We want a self-propelled pallet stretch wrapper in the catalogue: a battery machine that drives itself round a standing pallet and winds film on it. The buyers are small warehouses and workshops that ship about 20 pallets a day and have no room for a fixed wrapping station. One person should bring it to the next pallet, load the film, start it, and do ordinary repairs with hand tools. Reckon on 300 a year. I'd like to build it for €4,500 with no big tooling bill up front.

It has to wrap to 2,400 mm under a 3.2 m ceiling, round loads from 600 mm square up, with 1.5 m of free floor round the load. A full-height pallet 1 m square may take four minutes. It runs on 24 V, does those 20 on one charge, and charges from a 220 V socket within 12 hours. Floors are dry indoor concrete with slopes up to 2 %. Film rolls are 500 mm tall, 250 mm across and 20 kg, on a 76 mm core. Stretch the film by at least 250 % before it goes on, because film is what the customer pays for every day. Keep the machine below 500 kg. It'll be moved by forklift, with forks of 120 x 45 mm that close to 300 mm between centres.

People will be walking about. If it touches someone, it must stop before anything rigid reaches them, and it mustn't crush a foot. EN 415-6 applies. Expect a 300 N pull on the handle, a 500 N knock from the front on whatever finds the load, and 200 N sideways on the roll holder.

# The design

### What a tall pallet asks for

A 500 mm film has to climb 1,900 mm to reach 2,400. At 250 mm a turn, up and down with a turn at each end, that is about 17 turns. Round a 1 m load the machine's middle runs some 9.8 m a turn. At 50 m/min this takes 11.8 s, so a pallet takes about 3.3 minutes.

Four load cases count: a loaded carriage held at the top, a stop from full wrapping speed, the slope, and knocks on the handle, the load follower and the roll holder.

### The main choices

| Question | Chosen | Alternative, and why it loses |
|---|---|---|
| Following the load | A sprung arm with a wheel turns the steering | Scanner and steering motor: more electronics and software than €4,500 bears |
| Drive | One motor, bought transaxle with differential | Two wheel motors: their speeds must be matched to a steering angle that the load sets |
| Mast | One piece, 2,840 mm over the beacon | Telescopic: a second set of guides, though one piece clears the ceiling |
| Lift | Chain loop | Screw: more than 2 m of it, with nut and bearings, costs more than a chain and two sprockets |
| Stretch ratio | Gears between two rollers | Braked roller: the stretch drifts with friction |
| Battery | Two lead-acid blocks, 110 Ah | Lithium: dearer, and the weight is welcome down low |

### Steering by touch

The rear wheels drive and the front pair steers, 780 mm ahead. The feeler wheel runs 348 mm ahead of the kingpin and 741 mm to its right. A spring on an 80 mm lever presses it on the load: 150 N on a flat side needs 150 × 0.348 = 52 N m, so 650 N in the spring.

At the full lock of 50° the rear axle's middle runs on a radius of 780 / tan 50° = 654 mm. The feeler then touches a circle of 540 mm diameter, which sets the smallest load.

The kingpin turns in two taper roller bearings. At right lock the feeler's arm lands on a rubber buffer, so that blow bypasses the lever's square on the kingpin.

### Film: threading without a nip

Two gear pairs of 21 and 41 teeth link the rollers: (41/21)² = 3.81, so the film grows by 281 %. With the gate open, film is laid straight across both rollers. Closing it brings in three idlers that fold the film into a W, about 168° round each roller, so no pinch roller is needed. A sprung dancer then reads the tension and sets the motor's speed. A fixed exit idler keeps that reading independent of the angle to the load.

### Forces on each axis

| Axis | Needed | Available |
|---|---|---|
| Travel | 4,415 N weight: 88 N rolling, 88 N slope, 70 N film = 246 N | 2 × 20 N m / 0.125 m = 320 N |
| Lift | 86 kg = 844 N, plus about 220 N slider friction | 60 N m / 0.0305 m = 1,970 N |
| Stretch | Depends on the film | 4.8 × 17/12 = 6.8 N m; the slow roller returns part through the gears, so 6.8 / (0.035 × 0.738) = 263 N |

The loaded carriage and its slide hang about 235 mm behind the chain that lifts them. The sliders stand 361 mm apart in height, so each pair takes 844 × 235 / 361 = 550 N. The lift gearmotor is screwed into a 10 mm pad, because the mast's 3 mm wall is too thin for its threads.

### Stopping short of a person

A spring-steel hoop in front yields about 190 mm, and a rope-pull switch trips as it moves. The brake gives 6 × 30 / 0.125 = 1,440 N, or 3.2 m/s². The motor could do 78 m/min, which needs about 0.33 m with a 50 ms delay. From 55 m/min the machine would need 0.13 + 0.05 = 0.18 m and leave a person only 10 mm. So the traction drive, which the model still sets to 55 m/min, has to be set to 50 m/min, where 0.11 + 0.04 = 0.15 m leaves 40 mm. At full lock the hoop runs 1 / cos 50° = 1.56 times as far as the rear axle's middle, 0.23 m from that speed, so the slowing for corners must bring this below 190 mm as well; the speed for it is to be tested.

A contact pad under the carriage stops its descent. The mast's slot is 18 mm wide, which keeps a hand out but not fingers: ISO 13857 asks for 120 mm behind such a slot, and the chain runs 96 mm and the slide about 20 mm behind it. A strip must close the slot above and below the slide's arm.

### Pieces for 300 a year

No part needs a mould or a casting pattern of its own. Laser, press brake and lathe do nearly everything, which serves both the price and the tooling limit.

| Pieces | Material | Process, and what it asks |
|---|---|---|
| Deck, yoke, mast, slide, film gate | Mild steel S235 | Laser, fold, weld; slotted shims behind the guides take up weld error |
| Cabinet 2 mm, hood 1.2 mm | Steel DC01 | Laser, fold or roll; the hood is welded from one rolled and two creased sheets |
| Carriage plates, 12 and 15 mm | Aluminium 6061-T6 | Laser, then bored and tapped in a jig; light, since they are lifted |
| Axles, idler shafts, reel spindle | Steel C45 | Turned or ground from bright bar |
| Stretch gears | Steel C45 | Hobbed, induction hardened, bores ground |
| Stretch rollers | S235 tube, TPU sleeve | Journals pressed into bored ends |
| Sliders, reel cones | Acetal | Milled or turned; run dry on steel |
| Chain anchor | 42CrMo4 | Milled from tempered bar |
| Bumper hoop | Spring steel, 1.5 mm | Laser, roll |

Motors, wheels, chains, bearings, batteries, locks and controls are bought, except for a small output board.

### Wires across moving joints

The kingpin has an 11 mm bore for the tiller's and bumper's wires. The carriage's cable hangs in an energy chain inside the mast, where a sheet wall keeps most of its front leg off the lift chain, and ends in a plug behind the film gate. Panel and beacon wires rise inside the mast.

Emergency stop, bumper and gate switch act on one safety relay, which drops the contactor, the drives' enable inputs and the brakes' supply.

### Building and mending it

1. Weld and coat the frames; fit transaxle, wheels, steering and bumper.
2. Build the carriage on its slide, at a bench.
3. Fit guides and lift motor to the mast, shim the guides parallel, bolt the mast down.
4. Lower the slide in from the top; add cap, idler and chain.
5. Fit controls, cabinet, panel and batteries, then hood and tiller.

For service the hood lifts off two pins and the doors lift off their hinges. A screwed cover on the mast's front opens the lift. Two screws through the mast cap tension its chain.

### Check against the brief

| Target | Verdict |
|---|---|
| Wrap to 2,400 mm | Met: the film's upper edge reaches 76 + 500 + 1,900 = 2,476 mm, which leaves 76 mm for the film's narrowing as it stretches |
| 3.2 m ceiling | Met: 2,840 mm |
| 600 mm square load | To be tested at the corners, with the bumper on the load's side; the limit circle is 540 mm |
| 1.5 m free floor | Met along the sides, at 1.28 m without side bumpers, which leaves 0.22 m for them; to be tested at the corners |
| Four minutes | To be tested: 3.3 minutes before slowing for corners |
| 20 pallets a charge | To be tested: 1.11 hours with all motors at rated current, 61 A, is 68 of 110 Ah. Lead-acid gives less than its rated capacity at such a current; how much must be taken from the battery's data, and the driving between pallets added |
| Charge in 12 h | To be tested: 110 Ah / 15 A = 7.3 h plus the final taper |
| 2 % slope | To be tested: 246 of 320 N at rated torque, with rolling drag taken as 2 % and no tyre scrub at full lock |
| Film roll | Met: the cones fit a 76 mm core, and a full roll clears the carriage by 5 mm |
| 250 % stretch | Ratio met at 281 %; film force to be tested on stiff films |
| Below 500 kg | To be weighed; estimate 430 kg |
| Forks | Missed: they fit slots of 150 × 55 mm, 330 mm apart, but the mass centre lies near the rear slot, so the machine may tip off them. The centre must come to lie well between the forks. Slots, mast bolts and heavy parts have to be laid out anew for that, from the weighed machine, as the mast's front bolts end right behind the rear slot and the wheel arches begin less than 70 mm further back |
| Stop on touch | In front to be tested straight ahead: about 40 mm to spare at 50 m/min, and the tyres must hold 1,440 N, even with the carriage up, when braking takes most weight off them. Missed at full lock, where 0.23 m from 50 m/min exceeds the hoop's 190 mm; the lower speed there has to be found by trial. Missed at the feeler's arm and at the body's sides and rear, which have no bumper. All of these need soft bumpers wired to the safety relay, each yielding further than the machine still moves there; their depth has to be worked out, and the outer side's takes free floor. The load side's must thin out toward the rear wheel, where full lock leaves 654 − 710 / 2 − 540 / 2 = 29 mm beside the smallest load and the body hardly moves sideways; the rear one must ride on the carriage, which comes down some 40 mm behind the cabinet |
| Foot under the carriage | To be tested with the pad |
| Foot under a wheel | Missed in reverse: behind the drive wheels the side plates end 215 mm above the floor, so guards must reach down close to it there |
| 300 N on the handle | To be tested; 287 N m gives about 50 MPa in the tube |
| 500 N on the feeler | To be tested; 72 N m gives 92 MPa in its 20 mm stem |
| 200 N on the roll holder | To be tested; 77 N m gives 74 MPa in the spindle, and up to 77 / 0.011 = 7 kN in the M8 screw at its foot |
| EN 415-6 | To be assessed |
| One person, hand tools | To be tried: the tiller's buttons drive it, and a 20 kg roll is lifted over a spindle 445 mm high. For the 32 kg batteries a lifting aid has to be chosen |
| €4,500, 300 a year | Not costed; sprung steering, one traction motor and untooled sheet parts serve it |

Two trade-offs remain. At full lock the feeler lies past its widest reach, so the operator sets it on the load with the tiller, and no cycle starts there. With the carriage up, full lock at 50 m/min gives 0.833² / 0.654 = 1.1 m/s² sideways. A wheel should lift only near 3, an estimate to be tested, and the control slows the machine as the steering turns in.

The model below still lacks a speed for full lock, the strip in the mast's slot and the guards behind the drive wheels, and still has the 55 m/min setting, the bare arm, sides and rear, and the old fork slots. I won't release it until all of these are settled.

design.py (build123d, millimetres) builds the pieces and their assembly, and ends with product, the parts list, where each made piece names the folder of its shop programs. Its other words: bodies: what moves as one, the first standing still; joins: how the copies of a body hold; joints: a tree, each at 0 in the pose drawn; stops: copies that meet at the end of a range; couples: gears, screws, belts and cables; rolls: how it runs on the floor; springs: their two ends; cables: drawn only; order: each copy with the way it comes from, and how far; show: about six seconds of the product at work; along: threaded on before the wire is fixed; carries: the load of its use; yearly: how many are made in a year; spec: the ratings, loads, sizes and flows of such a product; drives: what moves each axis; tools: tool points with their payload. Part 1 of 5:

FILE: design.py
"""Self-propelled pallet stretch wrapper, 24 V, wrap height 2400.

x runs to the rear from the drive axle, y to the machine's right, z up from the floor."""
from functools import cache
from math import acos, asin, atan2, cos, degrees, pi, radians, sin, sqrt, tan

from build123d import *


# ---------------------------------------------------------------- sizes
FIT_UP = 0.1  # gap left at a weld seam
CLEAR = {3: 3.4, 4: 4.5, 5: 5.5, 6: 6.6, 8: 9, 10: 11, 12: 13.5}  # clearance holes, ISO 273
PITCH = {3: 0.5, 4: 0.7, 5: 0.8, 6: 1, 8: 1.25, 10: 1.5, 12: 1.75, 16: 2, 20: 2.5}
CLINCH = {4: (5.4, 7.9, 2), 5: (6.4, 8.7, 2), 6: (8.7, 11, 4)}  # self-clinching nuts: hole, body, height
FLOAT = 0.4  # end play before a circlip
SIDES = (-1, 1)  # left, right
TIGHT, SNUG = 0.03, 0.02  # interference of pressed pins, bushes and cups; of ball bearings
HOOK_WIRE = 0.85

# Chassis
HALF = 355  # half the body's width, and the radius of its nose
NOSE_X, REAR_X, JOINT_X = -890, 113, -335  # nose; back of the chassis; joint of hood and cabinet
NOSE_C = NOSE_X + HALF
DECK_Z, DECK_T, WALL_T = 275, 10, 5
UNDER_Z = DECK_Z - DECK_T
INNER = HALF - WALL_T - FIT_UP
BAND_Z, SKIRT_X, SKIRT_Z, ARCH_R, TAIL_Z = 200, -493, 22, 141, 215
FORK_XS, FORK_W, FORK_Z, FORK_T, FORK_L = (-590, -260), 150, 210, 4, 640
BULKHEAD_X, AXLE_WALL_Y, AXLE_WALL_T = -350, 257, 8
DECK_CABLE = (-72, -235)

# Traction
WHEEL_D, WHEEL_W, HUB_D, SPOKES = 250, 80, 182, 6
AXLE_Z = WHEEL_D / 2
HUB_Y, HUB_L, WHEEL_KEY = 285, 50, 40  # shoulder of the half shaft; length of the hub's bore and of its key
AXLE_BOLTS = [(x, z) for x in (-40, 40) for z in (-30, 30)]
TIP_ROLLER = (85, 36)  # anti-tip rollers: x, z
RELEASE_AT, RELEASE_TOP, RELEASE_SWING = (-115, -228), 370, 8  # the brake's hand lever rises through the deck behind the left door

# Steering; the yoke's sizes are those of straight travel, from the kingpin
KING_X, LOCK = -780, 50
YOKE_Z, YOKE_T = 140, 8
GUARD_HALF, GUARD_T, GUARD_R, GUARD_X, GUARD_REAR, GUARD_Z = 330, 3, 235, 70, 390, 30
HOOP_X, HOOP_R, HOOP_T, FACING_T, HOOP_Z, HOOP_H, HOOP_LAP = -515, 300, 1.5, 3, 32, 98, 82
HOOP_SCREWS, CLAMP_T = [(x, z) for x in (85, 138) for z in (55, 108)], 8
NOSE_SCREWS = (50, 112)  # heights on the bumper's nose plate
FRONT_D, FRONT_W, FRONT_Y, FRONT_HUB = 180, 50, 100, 60  # front wheels
RIB_Y, RIB_T, RIB_NOSE = 26, 8, -312  # the ribs end at the tiller's front, so that the hoop gives 193
HOUSING_Z = (190, 320)
CONE_Z = (199.75, 321.25)  # backs of the two taper roller cones
LEVER_T, LEVER_R, LEVER_W, STOP_R, STOP_D = 15, 80, 44, 70, 25
STOP_ANGLE = 90 + LOCK + degrees(asin((STOP_D + LEVER_W) / 2 / STOP_R))  # the post that ends the left lock
BUMP_D, BUMP_AT, BUMP_Z, BUMP_T = 40, 200, 163, 15  # at right lock the feeler's arm falls on a rubber buffer, so far from its root
SPRING_Z, SPRING_ANCHOR, SPRING_D, SPRING_WIRE, SPRING_NECK = 363, (-400, 60), 46, 6, 14  # presses the feeler on a flat load with 150 N, and keeps 14 N m at right lock
BUMPER_SWITCH, ROPE_Y, ROPE_LUG = (-170, 68), 12, 24  # x, z; its rope keeps the hoop bowed
HUB_R, HUB_OFFSET, CORNER_R, STAND_H = 40, 7, 47.5, 40
SIGN = (222, -222, 45)  # warning plate on the guard: x, y, turn

# Tiller
TILLER_X, PIVOT_Z, TILLER_TUBE, TILLER_WALL = -285, 165, 50, 2.5
TAIL, KNEE, LEAN, REACH, SWING = 65, 450, 53, 615, 60  # below and above the pivot; upper tube
STOP_PIN_D, TILLER_CAP = 12, 4
REST_Z, REST_D = 85, 36  # upright, it lies on a rubber sleeve so far above the pivot
EYE_D, EYE_R, EYE_H, EYE_LEG, EYE_X, EYE_Z = 8, 16, 20, 16, -80, 36  # eyes of its spring: on the yoke, above the pivot
TILLER_COIL = (28, 4)  # lifts the tiller from its lower stop with 24 N m against its own 16
GRIP_D, GRIP_R, GRIP_TOP, GRIP_LOW = 20, 40, (600, 187), (465, 140)  # corners: along the tube, out

ARM_ROOT, ARM_ANGLE, ARM_W, ARM_H, ARM_WALL = (20, 215), 55, 50, 30, 2.5
ARM_LOW, ARM_RISE, ARM_REACH, ARM_BOLTS = 330, 110, 642, (22, 62, 102)
FEELER_D, FEELER_W, FEELER_Z, FEELER_HUB = 350, 95, 95, 75
STEM_D, STEM_L, SLEEVE_Z, SLEEVE_L, SLEEVE_D, SLEEVE_SCREW = 19.95, 330, 238, 70, 36, 57

# Hood and batteries
HOOD_T, CROWN_Z, CROWN_HALF, SHOULDER_DROP, HOOD_SLOPE = 1.2, 654, 145, 25, 10
PULL = (-415, 497)  # recessed pulls: x, z
HOOD_PIN = (-420, 332)
BATTERY, BATTERY_AT, TRAY_T = (330, 173, 215), (-530, 197), 2
STRAP_X, STRAP_Y, STRAP_T, STRAP_ROD = BATTERY_AT[0], 300, 5, 250
POLES, POLE_H, FUSE = [(s * (BATTERY[0] / 2 - 35), 0) for s in SIDES], 16, (40, 26, 32)  # the fuse is bolted on the plus pole

# Cabinet
SHEET_T, CABINET_Z, CABINET_LOW, KINK_X, DOOR_Z = 2, 715, 640, -147, 285
BACK_X = REAR_X + SHEET_T
TOP_SLOPE = degrees(atan2(CABINET_Z - CABINET_LOW, KINK_X - JOINT_X - SHEET_T))
BACK_SCREWS, BACK_SCREW_Z = (-320, -150, 150, 320), 254
FOOT_SCREWS, FOOT_SCREW_X = (-320, -50, 320), -349
HINGE_ZS, HINGE_D = (420, 640), 10
LOCK_AT, LOCK_SCREWS, TONGUE_T = (-264, 425), (30, 105), 4
SWITCH_AT = (-266, 277)  # main switch on the left of the slope
RATING_AT, EARTH_AT = (-40, -325), (-40, 300)
FRONT_WINDOWS = [(0, 540, 420, 70, 20), (-40, 350, 90, 70, 20)]  # battery leads; wires from the steering: y, z, width, height, radius

# Control gear
GEAR_Y, GEAR_T, GEAR_X, GEAR_TOP = -205, 4, (-300, 95), 625
GEAR_FEET, GEAR_FOOT_Y = (-260, -100, 60), -186
RAIL_Z, RELAY_Z = 560, 335
RAILS = {RAIL_Z: (-215, 94), RELAY_Z: (30, 94)}  # height: ends
RAIL_SCREWS = [(x, z) for z, (x0, x1) in RAILS.items() for x in (x0 + 10, x1 - 10)]
ON_RAIL = {"Main breaker": ((-177, RAIL_Z), (36, 84, 74)), "Control breaker": ((-145, RAIL_Z), (18, 84, 74)), "PLC": ((-70, RAIL_Z), (120, 90, 82)), "Analogue module": ((12, RAIL_Z), (40, 90, 82)),
           "Terminal row": ((54, RAIL_Z), (40, 70, 50)), "Charge breaker": ((84, RAIL_Z), (18, 84, 74)), "Safety relay": ((62, RELAY_Z), (22.5, 99, 114))}  # place, size
MODULES = {"Traction drive": ((-215, 335), (150, 90, 52)), "Lift drive": ((-235, 445), (110, 80, 44)), "Stretch drive": ((-110, 445), (110, 80, 44)), "Contactor": ((-15, 335), (84, 80, 66))}
BOARD_AT, BOARD, BOARD_HOLES, BOARD_LIFT, BOARD_ROW = (25, 445), (100, 70, 1.6), (90, 60), 10, 28
GEAR_WINDOW = (-257, 545, 66, 90, 12)  # x, z, width, height, radius
CHARGER_AT, CHARGER_L = (-190, 285), 220

# Mast
MAST_X, MAST_W, MAST_T, BEVEL, MAST_TOP = -22, 260, 3, 25, 2688
MAST_FRONT, MAST_BACK, MAST_Y = MAST_X - MAST_W / 2, MAST_X + MAST_W / 2, MAST_W / 2
SLOT_HALF, OPENING_HALF, FOOT_T = 9, 75, 12  # no hand passes the slot, and the chain runs 96 behind it
MAST_Z = DECK_Z + FOOT_T
MAST_BOLTS = [(x, s * y) for x, y in ((-170, 90), (85, 152)) for s in SIDES]
TIE_ZS, TIE_H = (730, 1700, 2600), 60
COVER_Z, COVER_SCREW_Y, COVER_SCREW_ZS = 720, 87, (760, 1230, 1700, 2170, 2640)
GUIDE_X, GUIDE, GUIDE_SCREWS = 53, 20, (500, 1047, 1550, 2052, 2632)
SHIM_T = 2  # a pack of slotted leaves behind each guide screw takes up the welded mast's error, to 0.1
GUIDE_Y, GUIDE_LEAD = MAST_Y - MAST_T - SHIM_T - GUIDE, 30  # the bars' tops slope to lead the slide in
GUIDE_ZS = (MAST_Z + 8, MAST_TOP - 16)
CAP_T, CAP_SCREW_XS, CAP_SCREW_Z = 6, (-90, -15), 2663
LIMIT_X, LIMIT_T, LIMIT_SCREWS, FLAG_Z = -25, 6, (-150, -40), 560  # screws: from the sensor, for the upper one
BEACON_AT = (-95, -78)

# Lift
LIFT = 1900
CHAIN_X, CHAIN_Y, DRIVE_Z, LIFT_TEETH, LIFT_LINKS = -20, 45, 385, 15, 364
CHAIN_08B, CHAIN_06B = (12.7, 8.51, 7.75, 17, 11.8), (9.525, 6.35, 5.72, 13.5, 8.2)  # ISO 606: pitch, roller, inner width, width, height
LIFT_R = CHAIN_08B[0] / 2 / sin(pi / LIFT_TEETH)
IDLER_Z = DRIVE_Z + (LIFT_LINKS - LIFT_TEETH) / 2 * CHAIN_08B[0]
GEARBOX_SCREWS, GEARBOX_BOSS = [(x, z) for x in (-32, 32) for z in (-74, 99)], 70  # the sprocket passes through the boss's hole
PAD_X, PAD_TOP, PAD_T = (-120, 25), 500, 10
FORK_IN, FORK_UP, IDLER_T, TENSION_XS = 70, 52, 8, (-24, 24)
BUFFER_H, BUFFER_AT = 30, (50, -20)
SLIDE_Z = (MAST_Z + BUFFER_H, MAST_TOP - CAP_T - BUFFER_H - LIFT)
SLIDE_X, SLIDE_Y, SLIDE_T = (22, 86), 94, 6
SLIDER_ZS, SLIDER_SCREWS, SLIDER_PLAY = (355, 716), (-16, 16), 0.3
ANCHOR_Z, ANCHOR_SCREWS, ANCHOR_TEETH = DRIVE_Z + 11.5 * CHAIN_08B[0], (-17, 17), [k * CHAIN_08B[0] for k in range(-2, 3)]
ANCHOR_BOLTS = [(CHAIN_Y, ANCHOR_Z + s * 20) for s in SIDES]  # through the slide's back: y, z
HEAD_Z, HEAD_T = (330, 600), 10
HEAD_SCREWS = [(y, z) for y in (-66, 66) for z in (355, 575)]
FEED = (0, 560)  # the carriage's cable, above the slide's arm: y, z
CARRIER, CARRIER_R, CARRIER_Z, CARRIER_HOLES = (26, 23), 70, 460, [(s * 9, 18) for s in SIDES]  # energy chain: width, height; radius; its end on the slide
CARRIER_XS = (MAST_FRONT + MAST_T, MAST_FRONT + MAST_T + CARRIER[1] + 2 * CARRIER_R)  # the faces that its ends are screwed to
CARRIER_T, CARRIER_TONGUE = 4, 3.5
DIVIDER_Y, DIVIDER_X, DIVIDER_T, SUPPLY_Y = 18, -20, 1.5, 66  # a wall between energy chain and lift chain; the cable rises beyond it

# Control panel, from its middle
PANEL_Z, PANEL = 1525, (260, 470, 105)
KEY_DEPTH, BLOCK_DEPTH = 26, 43  # the key switch lies near the mast, clear of the contact blocks behind the face
PANEL_SCREWS = [(x, z) for x in (-118, 118) for z in (-222, 0, 222)]
PANEL_BOLTS = [(x, z) for x in (-55, 35) for z in (-180, 180)]
PANEL_CABLE = (-50, -110)
SCREEN_Z, METER_AT, BUTTON_HOLE = 115, (-48, -24), 22.3
BUTTONS = {"Stop": (48, -22), "Selector": (-48, -100), "Start": (48, -100), "Emergency": (0, -181)}

# Carriage
# With the gate open the film is laid straight across both stretch rollers. The gate's three idlers fold it into a W, 168 degrees round
# each roller, so it needs no nip. It goes on round the dancer and a fixed exit idler: the dancer feels its tension at any angle to the load.
CAR_X, CAR_Y, CAR_TOP = (167, 348), (-113, 350), 721
PLATE_T, FLOOR_Z, ROOF_Z, BACK_T = 15, 40, 622, 12  # inner faces of the bottom and top plates
LID_Z, MID_Z = ROOF_Z + PLATE_T, (FLOOR_Z + ROOF_Z) / 2
SPINE_X, SPINE_YS = CAR_X[0] + BACK_T / 2, (-70, 120, 310)
CHEEK_X, CHEEK_SCREWS, LID_SCREW_XS = 220, (120, 325, 535), (200, 322)
MODULE, PINION_TEETH, WHEEL_TEETH = 2, 21, 41  # two such pairs turn both rollers the same way: 281 % pre-stretch
GEAR_BORE, GEAR_C = 17, MODULE * (PINION_TEETH + WHEEL_TEETH) / 2
SLOW_AT, ROLLER_C = (302, -16), 114
FAST_AT = (SLOW_AT[0], SLOW_AT[1] + ROLLER_C)
COUNTER_AT = (SLOW_AT[0] - sqrt(GEAR_C ** 2 - (ROLLER_C / 2) ** 2), SLOW_AT[1] + ROLLER_C / 2)
COUNTER_Z, COUNTER_HUB, COUNTER_BUSH = 640, 30, (16, 22, 16)  # bush: bore, outside, length
COUNTER_JOURNAL = 15.9
MOTOR_TEETH, ROLLER_TEETH, DRIVE_LINKS, MOTOR_C, MOTOR_ANGLE = 12, 17, 32, 83, 166
MOTOR_AT = (FAST_AT[0] + MOTOR_C * cos(radians(MOTOR_ANGLE)), FAST_AT[1] + MOTOR_C * sin(radians(MOTOR_ANGLE)))
MOTOR_SCREWS = [(x, y) for x in (-23, 23) for y in (-23, 23)]
WHEEL_Z, PINION_Z, GEAR_Z, KEY_ZS = 638, 660, 670, (648, 679)
SPROCKET_Z = PINION_Z - 5.3 / 2
GEAR_TOP_Z = 689
ROLLER_D, ROLLER_TUBE, ROLLER_WALL, ROLLER_L = 70, 60, 3, 544
GATE_IDLERS, EXIT_IDLER = [(270, -69), (238, 55), (238, 183)], (240, 320)
IDLER_D, IDLER_L, SWUNG_L = 38, 530, 558  # SWUNG_L: shafts on the gate and the dancer
DANCER_AT, DANCER_ARM, DANCER_W, DANCER_ANGLE, DANCER_SWING, DANCER_T = (282, 318), 75, 28, -70, 30, 5
CAM_Z, CAM_T, CAM_R, CAM_OFFSET, CAM_FLAT, CAM_PIN = 641, 12, 22, 6, 5, (195, 26)  # CAM_PIN: angle, radius
DANCER_ANCHOR, DANCER_SPRING_Z, DANCER_COIL, HOOK_POST, HOOK_NECK = (255, 222), 663, (18, 3), (12, 10), 9  # 25 to 70 N of film force over the dancer's swing
HINGE_POST, LATCH_POST, POST_D, LATCH_AT = (331, 325), (339, -103), 16, (-80, 455)
GATE_X, GATE_T, GATE_TAIL, GATE_EYE, PIN_D = 350, 3, 24, 15, 8
GATE_STOP = (HINGE_POST[0] - GATE_TAIL + 5, HINGE_POST[1] - GATE_EYE - PIN_D / 2)
LATCH_DEEP, LATCH_T, LATCH_RAMP = GATE_X - LATCH_POST[0] + POST_D / 2, 6, (7, 3)  # the tongue bears the stretched film's pull behind the post; its tip draws the gate in by 3
REEL_AT, ROLL_SEAT = (275, -245), 33  # on its seat a roll of 500 runs 10 above the rollers' lower ends
REEL_SOCKET = (22.1, 8)  # the spindle is screwed down on its floor
DANCER_SENSOR, GATE_SWITCH, PHOTOCELL_AT, JUNCTION_AT = (DANCER_AT[0], 254), (184, -60), (205, 333), (-45, 335)
ACTUATOR_AT, ACTUATOR, ACTUATOR_HOLES = (234.5, GATE_SWITCH[1]), (13, 30, 13), [(0, -9), (0, 9)]
SENSOR_HOLES, PHOTOCELL_HOLES, JUNCTION_HOLES = [(10, -8), (10, 8)], [(-16, 0), (16, 0)], [(-48, 0), (48, 0)]
ROOF_CABLE, FLOOR_CABLE, SAFETY_T = (194, 55), (190, JUNCTION_AT[0]), 10


# ---------------------------------------------------------------- drawing aids
WAYS = {"+z": ((1, 0, 0), (0, 0, 1)), "-z": ((1, 0, 0), (0, 0, -1)), "+x": ((0, 1, 0), (1, 0, 0)),
        "-x": ((0, -1, 0), (-1, 0, 0)), "+y": ((-1, 0, 0), (0, 1, 0)), "-y": ((1, 0, 0), (0, -1, 0))}
OUT = {-1: "-y", 1: "+y"}
CUT = Mode.SUBTRACT


def at(x=0, y=0, z=0, way="+z", turn=0):
    """A place whose z axis points that way."""
    return Plane((x, y, z), *WAYS[way]).location * Rot(0, 0, turn)


def polar(centre, radius, angle):
    return centre[0] + radius * cos(radians(angle)), centre[1] + radius * sin(radians(angle))


def spots(place, points):
    """Where points of a placed part lie, seen from above."""
    return [tuple((place * Pos(*p)).position)[:2] for p in points]


def outline(*corners):
    """A face within these corners; a third number rounds a corner."""
    edges, ends = [], []
    for before, corner, after in zip(corners[-1:] + corners[:-1], corners, corners[1:] + corners[:1]):
        p, r = Vector(corner[:2]), sum(corner[2:])
        u, v = (Vector(before[:2]) - p).normalized(), (Vector(after[:2]) - p).normalized()
        half = acos(u.dot(v)) / 2
        ends.append((p + u * r / tan(half), p + (u + v).normalized() * (r / sin(half) - r), p + v * r / tan(half), r))
    for (a, middle, b, r), following in zip(ends, ends[1:] + ends[:1]):
        if r:
            edges.append(Edge.make_three_point_arc(a, middle, b))
        if (following[0] - b).length > 1e-6:
            edges.append(Edge.make_line(b, following[0]))
    face = Face(Wire(edges))
    return face if face.normal_at().Z > 0 else -face


def strip(points, t, r):
    """Section of a folded sheet: one face runs through the points, the metal lies to their left; r is the inner radius."""
    ways = [(Vector(b) - Vector(a)).normalized() for a, b in zip(points, points[1:])]
    near, far = [], []
    for p, u, v in zip(points, ways[:1] + ways, ways + ways[-1:]):
        q = Vector(p) + Vector(0, 0, 1).cross(u + v) * t / (1 + u.dot(v))
        left = u.cross(v).Z
        near.append((*p, 0 if abs(left) < 1e-9 else r + t * (left > 0)))
        far.append((q.X, q.Y, 0 if abs(left) < 1e-9 else r + t * (left < 0)))
    return outline(*near, *far[::-1])


def push(face, plane, start, end, mode=Mode.ADD):
    """Extrudes a face drawn on that plane, between two distances along its normal."""
    extrude(plane.offset(start) * face, amount=end - start, dir=plane.z_dir, mode=mode)


def turn_section(*corners):
    """Revolves (diameter, z) corners about z; a third number chamfers a corner."""
    flat, points = [Vector(c[0] / 2, c[1]) for c in corners], []
    for k, (p, corner) in enumerate(zip(flat, corners)):
        points += [p + (flat[(k + j) % len(flat)] - p).normalized() * corner[2] for j in (-1, 1)] if corner[2:] else [p]
    revolve(Plane.XZ * outline(*[(p.X, p.Y) for p in points]), Axis.Z)


def groove(d, floor, z, width):
    """The corners of a groove in a rising turned outline."""
    return (d, z), (floor, z), (floor, z + width), (d, z + width)


def holes(points, d):
    with Locations(*points):
        Circle(d / 2, mode=CUT)


def window(x, y, w, h, r=0, mode=CUT):
    with Locations((x, y)):
        RectangleRounded(w, h, r, mode=mode) if r else Rectangle(w, h, mode=mode)


def block(x0, x1, y0, y1, z0, z1, mode=Mode.ADD):
    with Locations(((x0 + x1) / 2, (y0 + y1) / 2, (z0 + z1) / 2)):
        Box(abs(x1 - x0), abs(y1 - y0), abs(z1 - z0), mode=mode)


def rod(d, z0, z1, places=(Pos(),), mode=Mode.ADD):
    with Locations(*[(p if isinstance(p, Location) else Pos(*p)) * Pos(0, 0, (z0 + z1) / 2) for p in places]):
        Cylinder(d / 2, abs(z1 - z0), mode=mode)


def bore(d, depth, places):
    """Holes that go down from each place."""
    rod(d, -depth, 0.5, places, CUT)


def tapped(d, depth, places):
    """Blind threads that go down from each place, with the tap drill's run-out and point."""
    core, deep = round(d - PITCH[d], 1), depth + 3 * PITCH[d]
    bore(d, depth, places)
    bore(core, deep, places)
    with Locations(*[p * Pos(0, 0, -deep) * Rot(180, 0, 0) for p in places]):
        Cone(core / 2, 0, 0.3 * core, align=(Align.CENTER, Align.CENTER, Align.MIN), mode=CUT)


def hexagon(flats, z0, z1, mode=Mode.ADD):
    push(outline(*[polar((0, 0), flats / 2 / cos(pi / 6), 60 * k) for k in range(6)]), Plane.XY, z0, z1, mode)


def slot(centre, length, d, turn=0):
    return Pos(*centre) * Rot(0, 0, turn) * outline(*[(u * (length + d) / 2, v * d / 2, d / 2) for u, v in ((-1, -1), (1, -1), (1, 1), (-1, 1))])


def key_slot(width, length, floor, z):
    """A round-ended keyway in a shaft along z, open toward +x."""
    r = width / 2
    push(outline(*[(s * r, z + t * length / 2, r) for s, t in ((-1, -1), (1, -1), (1, 1), (-1, 1))]), Plane.YZ, floor, floor + 10, CUT)


def tray(length, width, height, t):
    """A sheet folded up on four sides, with relieved and nearly closed corners."""
    x, y, relief = length / 2, width / 2, 2 * t + 1
    push(strip([(-y, height), (-y, 0), (y, 0), (y, height)], t, t), Plane.YZ, relief - x, x - relief)
    push(strip([(-x, height), (-x, 0), (x, 0), (x, height)], t, t), Plane.XZ, relief - y, y - relief)
    for s in SIDES:
        block(-x, x, s * y, s * (y - t), relief + t, height)
        block(s * x, s * (x - t), t + 0.4 - y, y - t - 0.4, relief + t, height)


# ---------------------------------------------------------------- frames of the sub-assemblies
YOKE = at(KING_X, turn=-LOCK)
TILLER = YOKE * at(TILLER_X, 0, PIVOT_Z)
UPPER = TILLER * Pos(0, 0, KNEE) * Rot(0, LEAN, 0)
ARM = YOKE * at(*ARM_ROOT, YOKE_Z + ARM_H / 2, turn=180 - ARM_ANGLE)
STEM = ARM * Pos(ARM_REACH, 0, -YOKE_Z - ARM_H / 2)
FACE = at(MAST_X, -MAST_Y, PANEL_Z, "-y")
FRONT = FACE * Pos(0, 0, PANEL[2] + SHEET_T)
KEYHOLE = FACE * Pos(0, -PANEL[1] / 2, KEY_DEPTH) * Rot(90, 0, 0)
GEAR = at(0, GEAR_Y - GEAR_T, 0, "-y")
GEARBOX = at(CHAIN_X, MAST_Y, DRIVE_Z, "+y")
CARRIER_ENDS = [at(CARRIER_XS[0], FEED[0], TIE_ZS[1], "+x"), at(CARRIER_XS[1], FEED[0], CARRIER_Z, "-x")]
DANCER = at(*DANCER_AT, turn=DANCER_ANGLE)
CORNER = at(KING_X, -CORNER_R - 40, DECK_Z, turn=90)
BUMP = ARM * at(BUMP_AT, -ARM_W / 2 - BUMP_D, BUMP_Z - ARM.position.Z, "+y")  # the buffer's foot; x runs toward the arm's root
SLOPE = {s: Pos(SWITCH_AT[0], s * SWITCH_AT[1], CABINET_Z - (KINK_X - SWITCH_AT[0]) * tan(radians(TOP_SLOPE))) * Rot(0, -TOP_SLOPE, 0) for s in SIDES}
LIMITS = [at(LIMIT_X, MAST_T - MAST_Y, FLAG_Z, "+y", -90), at(LIMIT_X, MAST_T - MAST_Y, FLAG_Z + LIFT, "+y", 90)]
SENSORS = [*[p * Pos(-30, 0, LIMIT_T) for p in LIMITS], CORNER * Pos(0, 0, STAND_H), at(*DANCER_SENSOR, LID_Z, turn=90), at(*GATE_SWITCH, ROOF_Z, "-z")]
STOP_POST = polar((KING_X, 0), STOP_R, STOP_ANGLE)
TILLER_STOP = polar(polar((0, 0), TAIL - 12, SWING - 90), (TILLER_TUBE + STOP_PIN_D) / 2, SWING)  # behind the tail; from the pivot
TILLER_REST = ((TILLER_TUBE + REST_D) / 2, REST_Z)
DANCER_STOPS = [polar(DANCER_AT, 40, a + s * degrees(asin((DANCER_W + PIN_D) / 2 / 40))) for a, s in ((DANCER_ANGLE, 1), (DANCER_ANGLE - DANCER_SWING, -1))]
DANCER_TIP, CAM_POST = polar(DANCER_AT, DANCER_ARM, DANCER_ANGLE), polar(DANCER_AT, *CAM_PIN[::-1])
LEVER_POST = spots(YOKE, [(0, LEVER_R)])[0]
ROLLS = [*GATE_IDLERS, DANCER_TIP, EXIT_IDLER]  # the five free rollers
TIE_RODS = [EXIT_IDLER, HINGE_POST, LATCH_POST]
GEAR_SCREWS = [(x + s * (size[0] / 2 - 6), z) for (x, z), size in MODULES.values() for s in SIDES]
BOARD_POSTS = [(s * BOARD_HOLES[0] / 2, t * BOARD_HOLES[1] / 2) for s in SIDES for t in SIDES]
CHARGER_SCREWS = [(CHARGER_AT[0] + s * (CHARGER_L / 2 - 7), CHARGER_AT[1]) for s in SIDES]
COVER_NUTS = {s: [at(MAST_FRONT + MAST_T, s * COVER_SCREW_Y, z, "+x") for z in COVER_SCREW_ZS] for s in SIDES}
BEACON_SCREWS = [polar((0, 0), 20, 30 + 120 * k) for k in range(3)]


def between(a, b, anchor, wire):
    """Place and length of a spring whose hooks lie level round two anchors of that diameter."""
    way, reach = (Vector(b) - Vector(a)).normalized(), anchor / 2 + HOOK_WIRE * wire
    return Plane(Vector(a) - way * reach, x_dir=way.cross(Vector(0, 0, 1)), z_dir=way).location, (Vector(b) - Vector(a)).length + 2 * reach


EYES = [YOKE * at(EYE_X, 0, YOKE_Z, turn=90), TILLER * at(TILLER_TUBE / 2, 0, EYE_Z, "+x")]
STEER_SPRING = between((*SPRING_ANCHOR, SPRING_Z), (*LEVER_POST, SPRING_Z), SPRING_NECK, SPRING_WIRE)
DANCER_SPRING = between((*DANCER_ANCHOR, DANCER_SPRING_Z), (*CAM_POST, DANCER_SPRING_Z), HOOK_NECK, DANCER_COIL[1])
TILLER_SPRING = between(*[(p * Pos(0, 0, EYE_H)).position for p in EYES], EYE_D, TILLER_COIL[1])


# ---------------------------------------------------------------- chassis
def make_deck():
    nose = NOSE_C - INNER
    with BuildPart() as deck:
        with BuildSketch():
            add(outline((nose, -INNER, INNER), (REAR_X - WALL_T, -INNER), (REAR_X - WALL_T, INNER), (nose, INNER, INNER)))
            holes([(KING_X, 0)], 76.4)
            holes([DECK_CABLE], 32)
            throw = (DECK_Z - AXLE_Z) * tan(radians(RELEASE_SWING))
            add(slot((RELEASE_AT[0], RELEASE_AT[1] - throw / 2), throw, 14, 90), mode=CUT)
            holes([STOP_POST, SPRING_ANCHOR], 16.4)
            holes(MAST_BOLTS, CLEAR[12])
            holes([(HOOD_PIN[0], s * HOOD_PIN[1]) for s in SIDES], 10 - TIGHT)
            holes([(STRAP_X, s * STRAP_Y) for s in SIDES], 8)
            holes([*[(FOOT_SCREW_X, y) for y in FOOT_SCREWS], *[(x, GEAR_FOOT_Y) for x in GEAR_FEET], *CHARGER_SCREWS, EARTH_AT], 6)
            holes(spots(CORNER, SENSOR_HOLES), 4)
        extrude(amount=DECK_T)
    return deck.part


def make_nose_band():
    mouth = asin((NOSE_C - FORK_XS[0] + FORK_W / 2) / HALF)
    with BuildPart() as band:
        push(strip([(SKIRT_X - FIT_UP, HALF), (NOSE_X, HALF), (NOSE_X, -HALF), (SKIRT_X - FIT_UP, -HALF)], WALL_T, HALF - WALL_T), Plane.XY, BAND_Z, DECK_Z)
        rear, front = FORK_XS[0] + FORK_W / 2, NOSE_C - 400 * tan(mouth)
        push(outline((rear, -400), (rear, 400), (front, 400), (NOSE_C, 0), (front, -400)), Plane.XY, FORK_Z, UNDER_Z, CUT)  # front fork slots
    return band.part


def make_side_plate():
    with BuildPart() as plate:
        with BuildSketch():
            add(outline((SKIRT_X, SKIRT_Z, 8), (0, SKIRT_Z), (0, TAIL_Z), (REAR_X, TAIL_Z), (REAR_X, DECK_Z), (SKIRT_X, DECK_Z)))
            holes([(0, AXLE_Z)], 2 * ARCH_R)
            window(FORK_XS[1], (FORK_Z + UNDER_Z) / 2, FORK_W, UNDER_Z - FORK_Z, 6)
        extrude(amount=WALL_T)
    return plate.part


def make_fork_channel():
    x, z = FORK_W / 2 + FORK_T, FORK_Z - FORK_T - UNDER_Z
    with BuildPart() as channel:
        push(strip([(-x, 0), (-x, z), (x, z), (x, 0)], FORK_T, 5), Plane.XZ, -FORK_L / 2, FORK_L / 2)
    return channel.part


def make_bulkhead():
    with BuildPart() as plate:
        with BuildSketch():
            window(0, (SKIRT_Z + UNDER_Z) / 2, 2 * INNER, UNDER_Z - SKIRT_Z, mode=Mode.ADD)
        extrude(amount=WALL_T)
    return plate.part


def make_axle_wall():
    front, rear, step = BULKHEAD_X + WALL_T, REAR_X - WALL_T, FORK_XS[1] + FORK_W / 2 + FORK_T + 1
    with BuildPart() as wall:
        with BuildSketch():
            add(outline((front, SKIRT_Z), (-30, SKIRT_Z), (-25.3, SKIRT_Z + 20), (-25.3, AXLE_Z + 25.3, 25.3), (25.3, AXLE_Z + 25.3, 25.3), (25.3, SKIRT_Z + 20), (30, SKIRT_Z),
                        (rear, SKIRT_Z, 10), (rear, UNDER_Z), (step, UNDER_Z), (step, FORK_Z - FORK_T - 1, 6), (front, FORK_Z - FORK_T - 1)))
            holes([(x, AXLE_Z + z) for x, z in AXLE_BOLTS], CLEAR[10])
            holes([TIP_ROLLER], 8)
        extrude(amount=AXLE_WALL_T)
    return wall.part


def make_rear_plate():
    y = AXLE_WALL_Y + AXLE_WALL_T + 4
    with BuildPart() as plate:
        with BuildSketch():
            add(outline((-y, 75, 8), (y, 75, 8), (y, TAIL_Z, 8), (INNER, TAIL_Z), (INNER, DECK_Z), (-INNER, DECK_Z), (-INNER, TAIL_Z), (-y, TAIL_Z, 8)))
            holes([(y, BACK_SCREW_Z) for y in BACK_SCREWS], 5)
        extrude(amount=WALL_T)
    return plate.part


def make_kingpin_housing():  # seats for two 30206 cups and a seal
    (low, top), seat = HOUSING_Z, 62 - TIGHT
    with BuildPart() as housing:
        turn_section((seat, low, 0.8), (76, low, 1), (76, DECK_Z), (85, DECK_Z, 0.5), (85, top, 1), (seat, top, 0.8),
                     (seat, CONE_Z[1] - 17.25), (54, CONE_Z[1] - 17.25), (54, CONE_Z[0] + 17.25), (seat, CONE_Z[0] + 17.25))
    return housing.part


def make_stop_post():
    top = CONE_Z[1] + LEVER_T + 2.75 - DECK_Z
    with BuildPart() as post:
        turn_section((0, 1 - DECK_T), (16, 1 - DECK_T, 0.8), (16, 0), (STOP_D, 0, 0.5), (STOP_D, top, 1), (0, top))
    return post.part


def make_stop_bracket():  # hangs from the deck against the right side plate
    edge, top = (INNER - BUMP.position.Y) / sin(radians(180 - ARM_ANGLE - LOCK)), UNDER_Z - BUMP_Z
    with BuildPart() as bracket:
        with BuildSketch():
            add(outline((-edge, -BUMP_D / 2), (25, -BUMP_D / 2, 15), (25, top), (-edge, top)))
            holes([(0, 0)], 8)
        extrude(amount=-BUMP_T)
    return bracket.part


def spring_post(d, foot, foot_l, height, neck, neck_l):
    """A post with a plain foot, and a neck for a spring's hook."""
    with BuildPart() as post:
        turn_section((0, -foot_l), (foot, -foot_l, 0.8), (foot, 0), (d, 0), *groove(d, neck, height - neck_l / 2, neck_l), (d, height + neck_l / 2 + d, 0.5), (0, height + neck_l / 2 + d))
    return post.part


def make_anchor_post():
    return spring_post(20, 16, DECK_T - 1, SPRING_Z - DECK_Z, SPRING_NECK, SPRING_WIRE)


def make_battery_tray():
    with BuildPart() as part:
        tray(BATTERY[0] + 8, BATTERY[1] + 8, 28, TRAY_T)
    return part.part


def make_battery_strap():
    with BuildPart() as strap:
        with BuildSketch():
            RectangleRounded(40, 2 * STRAP_Y + 32, 6)
            holes([(0, s * STRAP_Y) for s in SIDES], CLEAR[8])
        extrude(amount=STRAP_T)
    return strap.part


# ---------------------------------------------------------------- steering yoke and bumper
def make_yoke_plate():
    y, x, r = GUARD_HALF - GUARD_T - FIT_UP, GUARD_REAR - GUARD_T - FIT_UP, GUARD_R - GUARD_T - FIT_UP
    well = [(FRONT_Y - 15, FRONT_D / 2 + 8), (FRONT_Y + FRONT_HUB + 14, FRONT_D / 2 + 8)]
    with BuildPart() as plate:
        with BuildSketch():
            add(outline((GUARD_X, -y), (x, -y, r), (x, y, r), (-85, y, 15), (-30, well[1][0], 10), (*well[1][::-1], 15), (*well[0][::-1], 15), (-60, well[0][0], 30), (-205, RIB_Y + 20, 8),
                        (-205, -RIB_Y - 20, 8), (-60, -well[0][0], 30), (well[0][1], -well[0][0], 15), (well[1][1], -well[1][0], 10), (GUARD_X, -well[1][0], 10)))
            holes([(0, 0)], 30.4)
            holes([(EYE_X, s * EYE_R) for s in SIDES], EYE_D + 0.4)
            holes(spots(YOKE.inverse() * ARM, [(s, 0) for s in ARM_BOLTS]), 8)  # the feeler's bolts
        extrude(amount=YOKE_T)
    return plate.part


def make_wheel_guard():
    with BuildPart() as guard:
        push(strip([(GUARD_X, -GUARD_HALF), (GUARD_REAR, -GUARD_HALF), (GUARD_REAR, GUARD_HALF), (GUARD_X, GUARD_HALF)], GUARD_T, GUARD_R - GUARD_T), Plane.XY, GUARD_Z, YOKE_Z)
        bore(CLEAR[6], GUARD_T + 1, [at(x, s * GUARD_HALF, z, OUT[s]) for x, z in HOOP_SCREWS for s in SIDES])
    return guard.part


def make_yoke_rib():
    under, top = YOKE_Z - YOKE_T, PIVOT_Z + REST_Z + 22
    with BuildPart() as rib:
        with BuildSketch():
            add(outline((260, under), (-209, under, 4), (-209, top, 30), (-262, top, 20), (RIB_NOSE, PIVOT_Z + 20, 30), (RIB_NOSE, under, 30), (-290, 50, 15), (60, 50, 60), (260, under - 15, 8)))
            holes([(0, FRONT_D / 2)], 30.4)
            holes([(TILLER_X + x, PIVOT_Z + z) for x, z in ((0, 0), TILLER_REST)], 16.2)
            holes([(TILLER_X + TILLER_STOP[0], PIVOT_Z + TILLER_STOP[1])], STOP_PIN_D + 0.4)
            holes([(BUMPER_SWITCH[0] + s * 20, BUMPER_SWITCH[1]) for s in SIDES], CLEAR[5])
        extrude(amount=RIB_T)
    return rib.part


def make_spring_eye():  # its legs are welded into two holes
    bend = EYE_H - EYE_R
    with BuildPart() as eye:
        with BuildLine(Plane.XZ) as path:
            Line((-EYE_R, bend - EYE_LEG), (-EYE_R, bend))
            ThreePointArc((-EYE_R, bend), (0, EYE_H), (EYE_R, bend))
            Line((EYE_R, bend), (EYE_R, bend - EYE_LEG))
        with BuildSketch(Plane((-EYE_R, 0, bend - EYE_LEG))):
            Circle(EYE_D / 2)
        sweep(path=path.line)
    return eye.part


def make_tiller_stop():
    with BuildPart() as pin:
        rod(STOP_PIN_D, -RIB_Y - RIB_T + 2, RIB_Y + RIB_T - 2)
    return pin.part


def make_axle_tube():
    with BuildPart() as tube:
        turn_section((20.4, -FRONT_Y, 0.5), (30, -FRONT_Y, 1.5), (30, FRONT_Y, 1.5), (20.4, FRONT_Y, 0.5))
    return tube.part


def make_front_axle():  # grooves for DIN 471 20 x 1.2
    end, clip = FRONT_Y + FRONT_HUB + 5, FRONT_Y + FRONT_HUB + FLOAT / 2
    with BuildPart() as axle:
        turn_section((0, -end), (STEM_D, -end, 1), *groove(STEM_D, 19, -clip - 1.3, 1.3), *groove(STEM_D, 19, clip, 1.3), (STEM_D, end, 1), (0, end))
    return axle.part


KING_FLATS, KING_THREAD = 24, (CONE_Z[1] + LEVER_T - 0.75, 365)


def turned_kingpin():  # hollow for the tiller's and bumper's wires
    foot, (neck, top) = YOKE_Z - YOKE_T + 1, KING_THREAD
    with BuildPart() as pin:
        turn_section((11, foot), (30, foot, 1), (30, YOKE_Z), (40, YOKE_Z, 0.5), (40, CONE_Z[0], 1), (30, CONE_Z[0]), (30, neck, 0.5),
                     (17.6, neck), (17.6, neck + 3), (20, neck + 3), (20, top, 1.2), (11, top))
    return pin.part


def make_kingpin():
    neck = KING_THREAD[0]
    with BuildPart() as pin:
        add(turned_kingpin())
        for s in SIDES:  # a square drives the lever
            block(s * KING_FLATS / 2, s * 20, -15, 15, CONE_Z[1] - 0.5, neck, CUT)
            block(-15, 15, s * KING_FLATS / 2, s * 20, CONE_Z[1] - 0.5, neck, CUT)
    return pin.part


def make_steering_lever():
    with BuildPart() as lever:
        with BuildSketch():
            with Locations((HUB_OFFSET, 0)):
                Circle(HUB_R)
            add(outline((-LEVER_W / 2, 0), (LEVER_W / 2, 0), (LEVER_W / 2, LEVER_R + 22, 20), (-LEVER_W / 2, LEVER_R + 22, 20)))
            holes([(0, LEVER_R)], 16.4)
            with BuildSketch(mode=CUT):
                Circle(15.1)
                Rectangle(KING_FLATS + 0.2, KING_FLATS + 0.2, mode=Mode.INTERSECT)
        extrude(amount=LEVER_T)
    return lever.part


def make_lever_post():
    return spring_post(20, 16, LEVER_T - 1, SPRING_Z - CONE_Z[1] - LEVER_T, SPRING_NECK, SPRING_WIRE)


def hoop_line(inset, end):
    y, x = GUARD_HALF - inset, HOOP_X + inset
    return [(end, y), (x, y), (x, -y), (end, -y)]


def make_bumper_hoop():
    with BuildPart() as hoop:
        push(strip(hoop_line(GUARD_T, GUARD_X + HOOP_LAP), HOOP_T, HOOP_R - GUARD_T - HOOP_T), Plane.XY, HOOP_Z, HOOP_Z + HOOP_H)
        bore(CLEAR[6], 6, [at(x, s * GUARD_HALF, z, OUT[s]) for x, z in HOOP_SCREWS for s in SIDES])
        bore(CLEAR[5], 6, [at(HOOP_X, 0, z, "-x") for z in NOSE_SCREWS])
    return hoop.part


def make_bumper_facing():
    with BuildPart() as facing:
        push(strip(hoop_line(0, GUARD_X - 1), FACING_T, HOOP_R - FACING_T), Plane.XY, HOOP_Z, HOOP_Z + HOOP_H)
        bore(11, 6, [at(HOOP_X, 0, z, "-x") for z in NOSE_SCREWS])
    return facing.part


def make_hoop_clamp():
    with BuildPart() as plate:
        with BuildSketch():
            window(GUARD_X + HOOP_LAP / 2, HOOP_Z + HOOP_H / 2, HOOP_LAP - 2, HOOP_H - 14, 5, Mode.ADD)
            holes(HOOP_SCREWS, 6)
        extrude(amount=CLAMP_T)
    return plate.part


def make_nose_plate():
    with BuildPart() as plate:
        with BuildSketch():
            window(0, HOOP_Z + HOOP_H / 2, 48, HOOP_H, 4, Mode.ADD)
            holes([(0, z) for z in NOSE_SCREWS], 5)
        extrude(amount=WALL_T)
    return plate.part


def make_rope_lug():
    with BuildPart() as lug:
        with BuildSketch():
            add(outline((0, -10), (ROPE_LUG, -10, 9), (ROPE_LUG, 10, 9), (0, 10)))
            holes([(ROPE_LUG - 10, 0)], 8)
        extrude(amount=3)
    return lug.part


# ---------------------------------------------------------------- tiller and feeler
def box_tube(w, h, wall, length, start=0, end=0):
    """Hollow section along z; start and end are the angles of its mitres: a positive start shortens its +x side, a positive end lengthens it."""
    with BuildPart() as tube:
        with BuildSketch(Plane.XY.offset(-w)):
            RectangleRounded(w, h, 2 * wall)
            RectangleRounded(w - 2 * wall, h - 2 * wall, wall, mode=CUT)
        extrude(amount=length + 2 * w)
        split(bisect_by=Plane.XY.rotated((0, -start, 0)), keep=Keep.TOP)
        split(bisect_by=Plane(Pos(0, 0, length) * Rot(0, -end, 0)), keep=Keep.BOTTOM)
    return tube.part


def make_tiller_post():
    with BuildPart() as post:
        add(box_tube(TILLER_TUBE, TILLER_TUBE, TILLER_WALL, TAIL + KNEE, end=-LEAN / 2))
        rod(22 - TIGHT, -30, 30, [at(0, 0, TAIL, "-y")], CUT)
        bore(EYE_D + 0.4, TILLER_WALL + 1, [at(TILLER_TUBE / 2, s * EYE_R, TAIL + EYE_Z, "+x") for s in SIDES])
    return post.part


def make_tiller_arm():
    return box_tube(TILLER_TUBE, TILLER_TUBE, TILLER_WALL, REACH, start=LEAN / 2)


def make_tiller_bush():
    with BuildPart() as bush:
        turn_section((16.1, 0.2 - RIB_Y, 0.5), (22, 0.2 - RIB_Y, 0.3), (22, RIB_Y - 0.2, 0.3), (16.1, RIB_Y - 0.2, 0.5))
    return bush.part


def make_tiller_pin():  # groove for DIN 471 16 x 1
    y = RIB_Y + RIB_T
    with BuildPart() as pin:
        turn_section((0, -y - 4), (22, -y - 4, 1), (22, -y), (15.97, -y), *groove(15.97, 15.2, y + 1.5 * FLOAT, 1.1), (15.97, y + 5, 1), (0, y + 5))
    return pin.part


def grip_line():
    """Corners of half the grip loop: out from the tube, along it."""
    return [(TILLER_TUBE / 2, GRIP_TOP[0]), GRIP_TOP[::-1], GRIP_LOW[::-1], (TILLER_TUBE / 2, GRIP_LOW[0])]


def make_grip_loop():
    with BuildPart() as loop:
        with BuildLine() as path:
            FilletPolyline(*grip_line(), radius=GRIP_R)
        with BuildSketch(Plane((*grip_line()[0], 0), z_dir=(1, 0, 0))):
            Circle(GRIP_D / 2)
            Circle(GRIP_D / 2 - 2, mode=CUT)
        sweep(path=path.line)
    return loop.part


def make_tiller_cap():
    with BuildPart() as cap:
        with BuildSketch():
            RectangleRounded(TILLER_TUBE, TILLER_TUBE, 2 * TILLER_WALL)
            holes([(0, 0)], 10)
            holes([(s * 14, 0) for s in SIDES], 4)
        extrude(amount=TILLER_CAP)
    return cap.part


ARM_END = ARM_REACH - ARM_LOW - ARM_RISE  # from the upper mitre to the stem


def make_feeler_root():
    with BuildPart() as tube:
        add(box_tube(ARM_H, ARM_W, ARM_WALL, ARM_LOW, end=-22.5))
        rod(16.2, -20, 20, [at(0, 0, s, "+x") for s in ARM_BOLTS], CUT)
    return tube.part


def make_feeler_boss():  # keeps a bolt from crushing the tube
    return spacer(CLEAR[8], 16, ARM_H)


def make_feeler_riser():
    return box_tube(ARM_H, ARM_W, ARM_WALL, ARM_RISE / sin(pi / 4), start=22.5, end=22.5)


def make_feeler_tip():
    with BuildPart() as tube:
        add(box_tube(ARM_H, ARM_W, ARM_WALL, ARM_END + 30, start=-22.5))
        rod(SLEEVE_D + 0.2, -20, 20, [at(0, 0, ARM_END, "+x")], CUT)
    return tube.part


def make_feeler_sleeve():
    with BuildPart() as sleeve:
        turn_section((20.1, 0, 0.5), (SLEEVE_D, 0, 0.5), (SLEEVE_D, SLEEVE_L, 0.5), (20.1, SLEEVE_L, 0.5))
        bore(8, SLEEVE_D / 2, [at(-SLEEVE_D / 2, 0, SLEEVE_SCREW, "-x")])
    return sleeve.part


def make_feeler_stem():  # grooves for DIN 471 20 x 1.2 at both ends of the hub
    with BuildPart() as stem:
        turn_section((0, -6), (STEM_D, -6, 1), *groove(STEM_D, 19, -1.3, 1.3), *groove(STEM_D, 19, FEELER_HUB + FLOAT, 1.3), (STEM_D, STEM_L, 1), (0, STEM_L))
    return stem.part


# ---------------------------------------------------------------- hood
HOOD_REAR = JOINT_X - 1


def hood_plan(inset=0):
    r = HALF - inset
    return outline((NOSE_C - r, -r, r), (HOOD_REAR, -r), (HOOD_REAR, r), (NOSE_C - r, r, r))


def roof_section(squash=1):
    """Crown and both shoulders, from the crown's underside."""
    over = HALF + 10
    drop = squash * SHOULDER_DROP * (over - CROWN_HALF) / (HALF - CROWN_HALF)
    return strip([(-over, -drop), (-CROWN_HALF, 0), (CROWN_HALF, 0), (over, -drop)], HOOD_T, 10)


def make_hood_wall():
    fall, shoulder = tan(radians(HOOD_SLOPE)), SHOULDER_DROP / (HALF - CROWN_HALF)
    with BuildPart() as wall:
        push(strip([(HOOD_REAR, HALF), (NOSE_X, HALF), (NOSE_X, -HALF), (HOOD_REAR, -HALF)], HOOD_T, HALF - HOOD_T), Plane.XY, DECK_Z, CROWN_Z)
        for along, s in ((0, -1), (0, 1), (fall, -1), (fall, 0), (fall, 1)):  # the rim follows the roof's facets
            split(bisect_by=Plane((NOSE_C, s * CROWN_HALF, CROWN_Z - 0.05), z_dir=(-along, s * shoulder, 1)), keep=Keep.BOTTOM)
        block(PULL[0] - 51, PULL[0] + 51, -HALF, HALF, PULL[1] - 15, PULL[1] + 15, CUT)
    return wall.part


def make_hood_roof():
    with BuildPart() as roof:
        push(roof_section(), Plane((0, 0, CROWN_Z), (0, 1, 0), (1, 0, 0)), NOSE_C + 0.1, HOOD_REAR)
        push(hood_plan(), Plane.XY, 0, CABINET_Z, Mode.INTERSECT)
    return roof.part


def make_hood_brow():
    slope = radians(HOOD_SLOPE)
    with BuildPart() as brow:
        push(roof_section(cos(slope)), Plane((NOSE_C, 0, CROWN_Z), (0, 1, 0), (cos(slope), 0, sin(slope))), -HALF - 30, 30)
        push(hood_plan(), Plane.XY, 0, CABINET_Z, Mode.INTERSECT)
        split(bisect_by=Plane.YZ.offset(NOSE_C), keep=Keep.BOTTOM)
    return brow.part


def make_hood_lug():  # drops over a pin in the deck
    with BuildPart() as lug:
        with BuildSketch():
            add(outline((-22, HALF - HOOD_T - HOOD_PIN[1]), (-22, -16, 10), (22, -16, 10), (22, HALF - HOOD_T - HOOD_PIN[1])))
            holes([(0, 0)], 10.6)
        extrude(amount=3)
    return lug.part


# ---------------------------------------------------------------- cabinet
CABINET_Y = HALF - SHEET_T


def make_cabinet_shell():
    y, front, back = MAST_Y + 5, MAST_FRONT - 5, MAST_BACK
    slope = Plane(Pos(KINK_X, 0, CABINET_Z) * Rot(0, -TOP_SLOPE, 0))
    with BuildPart() as shell:
        push(strip([(BACK_X, BACK_SCREW_Z - 12), (BACK_X, CABINET_Z), (KINK_X, CABINET_Z), (JOINT_X + SHEET_T, CABINET_LOW)], SHEET_T, 2), Plane.XZ, -CABINET_Y, CABINET_Y)
        half = [(KINK_X + 2, y - 12), (front + BEVEL, y), (back - 20, y), (back, y - 20), (BACK_X + 5, y - 20)]
        push(outline(*half, *[(x, -y) for x, y in half[::-1]]), Plane.XY, 0, CABINET_Z + 1, CUT)  # room for the mast
        window_front = (front - KINK_X - 2) / cos(radians(TOP_SLOPE))
        push(outline((window_front, BEVEL - y), (-3, 12 - y), (5, 12 - y), (5, y - 12), (-3, y - 12), (window_front, y - BEVEL)), slope, -5, 3, CUT)
        bore(CLEAR[5], 3, [at(BACK_X, y, BACK_SCREW_Z, "+x") for y in BACK_SCREWS])
        bore(BUTTON_HOLE, 3, SLOPE.values())
    return shell.part

def make_cabinet_front():
    x, y = JOINT_X, CABINET_Y
    with BuildPart() as wall:
        push(strip([(x + 30, y), (x, y), (x, -y), (x + 30, -y)], SHEET_T, 2), Plane.XY, DECK_Z + 8, CABINET_LOW - 6)  # the doors shut on its side flanges
        push(strip([(x - 25, DECK_Z), (x + SHEET_T, DECK_Z), (x + SHEET_T, DECK_Z + 20)], SHEET_T, 2), Plane.XZ, 8 - y, y - 8)
        half = [(y - 6, CABINET_LOW - 20), (y - 6, CABINET_LOW), (CROWN_HALF + 110, CABINET_LOW + 2), (CROWN_HALF, CROWN_Z + HOOD_T)]
        push(outline(*half, *[(-y, z) for y, z in half[::-1]]), Plane.YZ, x, x + SHEET_T)
        with BuildSketch(Plane.YZ.offset(x)):
            for size in FRONT_WINDOWS:
                window(*size, Mode.ADD)
        extrude(amount=SHEET_T, mode=CUT)
        bore(CLEAR[6], 3, [at(FOOT_SCREW_X, y, DECK_Z + SHEET_T) for y in FOOT_SCREWS])
    return wall.part


def cabinet_door(side):
    with BuildPart() as door:
        with BuildSketch(Plane.XZ.offset(CABINET_Y)):
            add(outline((JOINT_X + 1, DOOR_Z + 6), (BACK_X, DOOR_Z + 6), (BACK_X, CABINET_Z, 4), (KINK_X, CABINET_Z, 4), (JOINT_X + 1, CABINET_LOW, 2)))
            holes([LOCK_AT], BUTTON_HOLE)
            holes([(LOCK_AT[0], LOCK_AT[1] + z) for z in LOCK_SCREWS], CLEAR[4])
        extrude(amount=SHEET_T)
        push(strip([(-HALF, DOOR_Z + 10), (-HALF, DOOR_Z), (16 - HALF, DOOR_Z)], SHEET_T, 2), Plane.YZ, JOINT_X + 34, BACK_X - 22)
        if side > 0:
            mirror(about=Plane.XZ, mode=Mode.REPLACE)
    return door.part


def make_left_door():
    return cabinet_door(-1)


def make_right_door():
    return cabinet_door(1)


def make_gear_plate():  # carries the control gear
    y = GEAR_Y - GEAR_T
    with BuildPart() as plate:
        push(strip([(y, GEAR_TOP), (y, DECK_Z), (y + 35, DECK_Z)], GEAR_T, 4), Plane.YZ, *GEAR_X)
        bore(4, GEAR_T + 1, [GEAR * Pos(*p) for p in GEAR_SCREWS + RAIL_SCREWS])
        bore(3, GEAR_T + 1, [GEAR * Pos(*BOARD_AT) * Pos(*p) for p in BOARD_POSTS])
        with BuildSketch(Plane(GEAR)):
            window(*GEAR_WINDOW, Mode.ADD)
        extrude(amount=-GEAR_T, mode=CUT)
        bore(CLEAR[6], GEAR_T + 1, [at(x, GEAR_FOOT_Y, DECK_Z + GEAR_T) for x in GEAR_FEET])
    return plate.part


def make_output_board():  # switches both brakes and the beacon for the PLC
    with BuildPart() as board:
        with BuildSketch():
            Rectangle(*BOARD[:2])
            holes(BOARD_POSTS, 3.2)
        extrude(amount=BOARD[2])
    return board.part


def make_sensor_stand():
    with BuildPart() as stand:
        block(0, 40, -15, 15, 0, STAND_H)
        rod(CLEAR[4], 0, STAND_H, SENSOR_HOLES, CUT)
    return stand.part
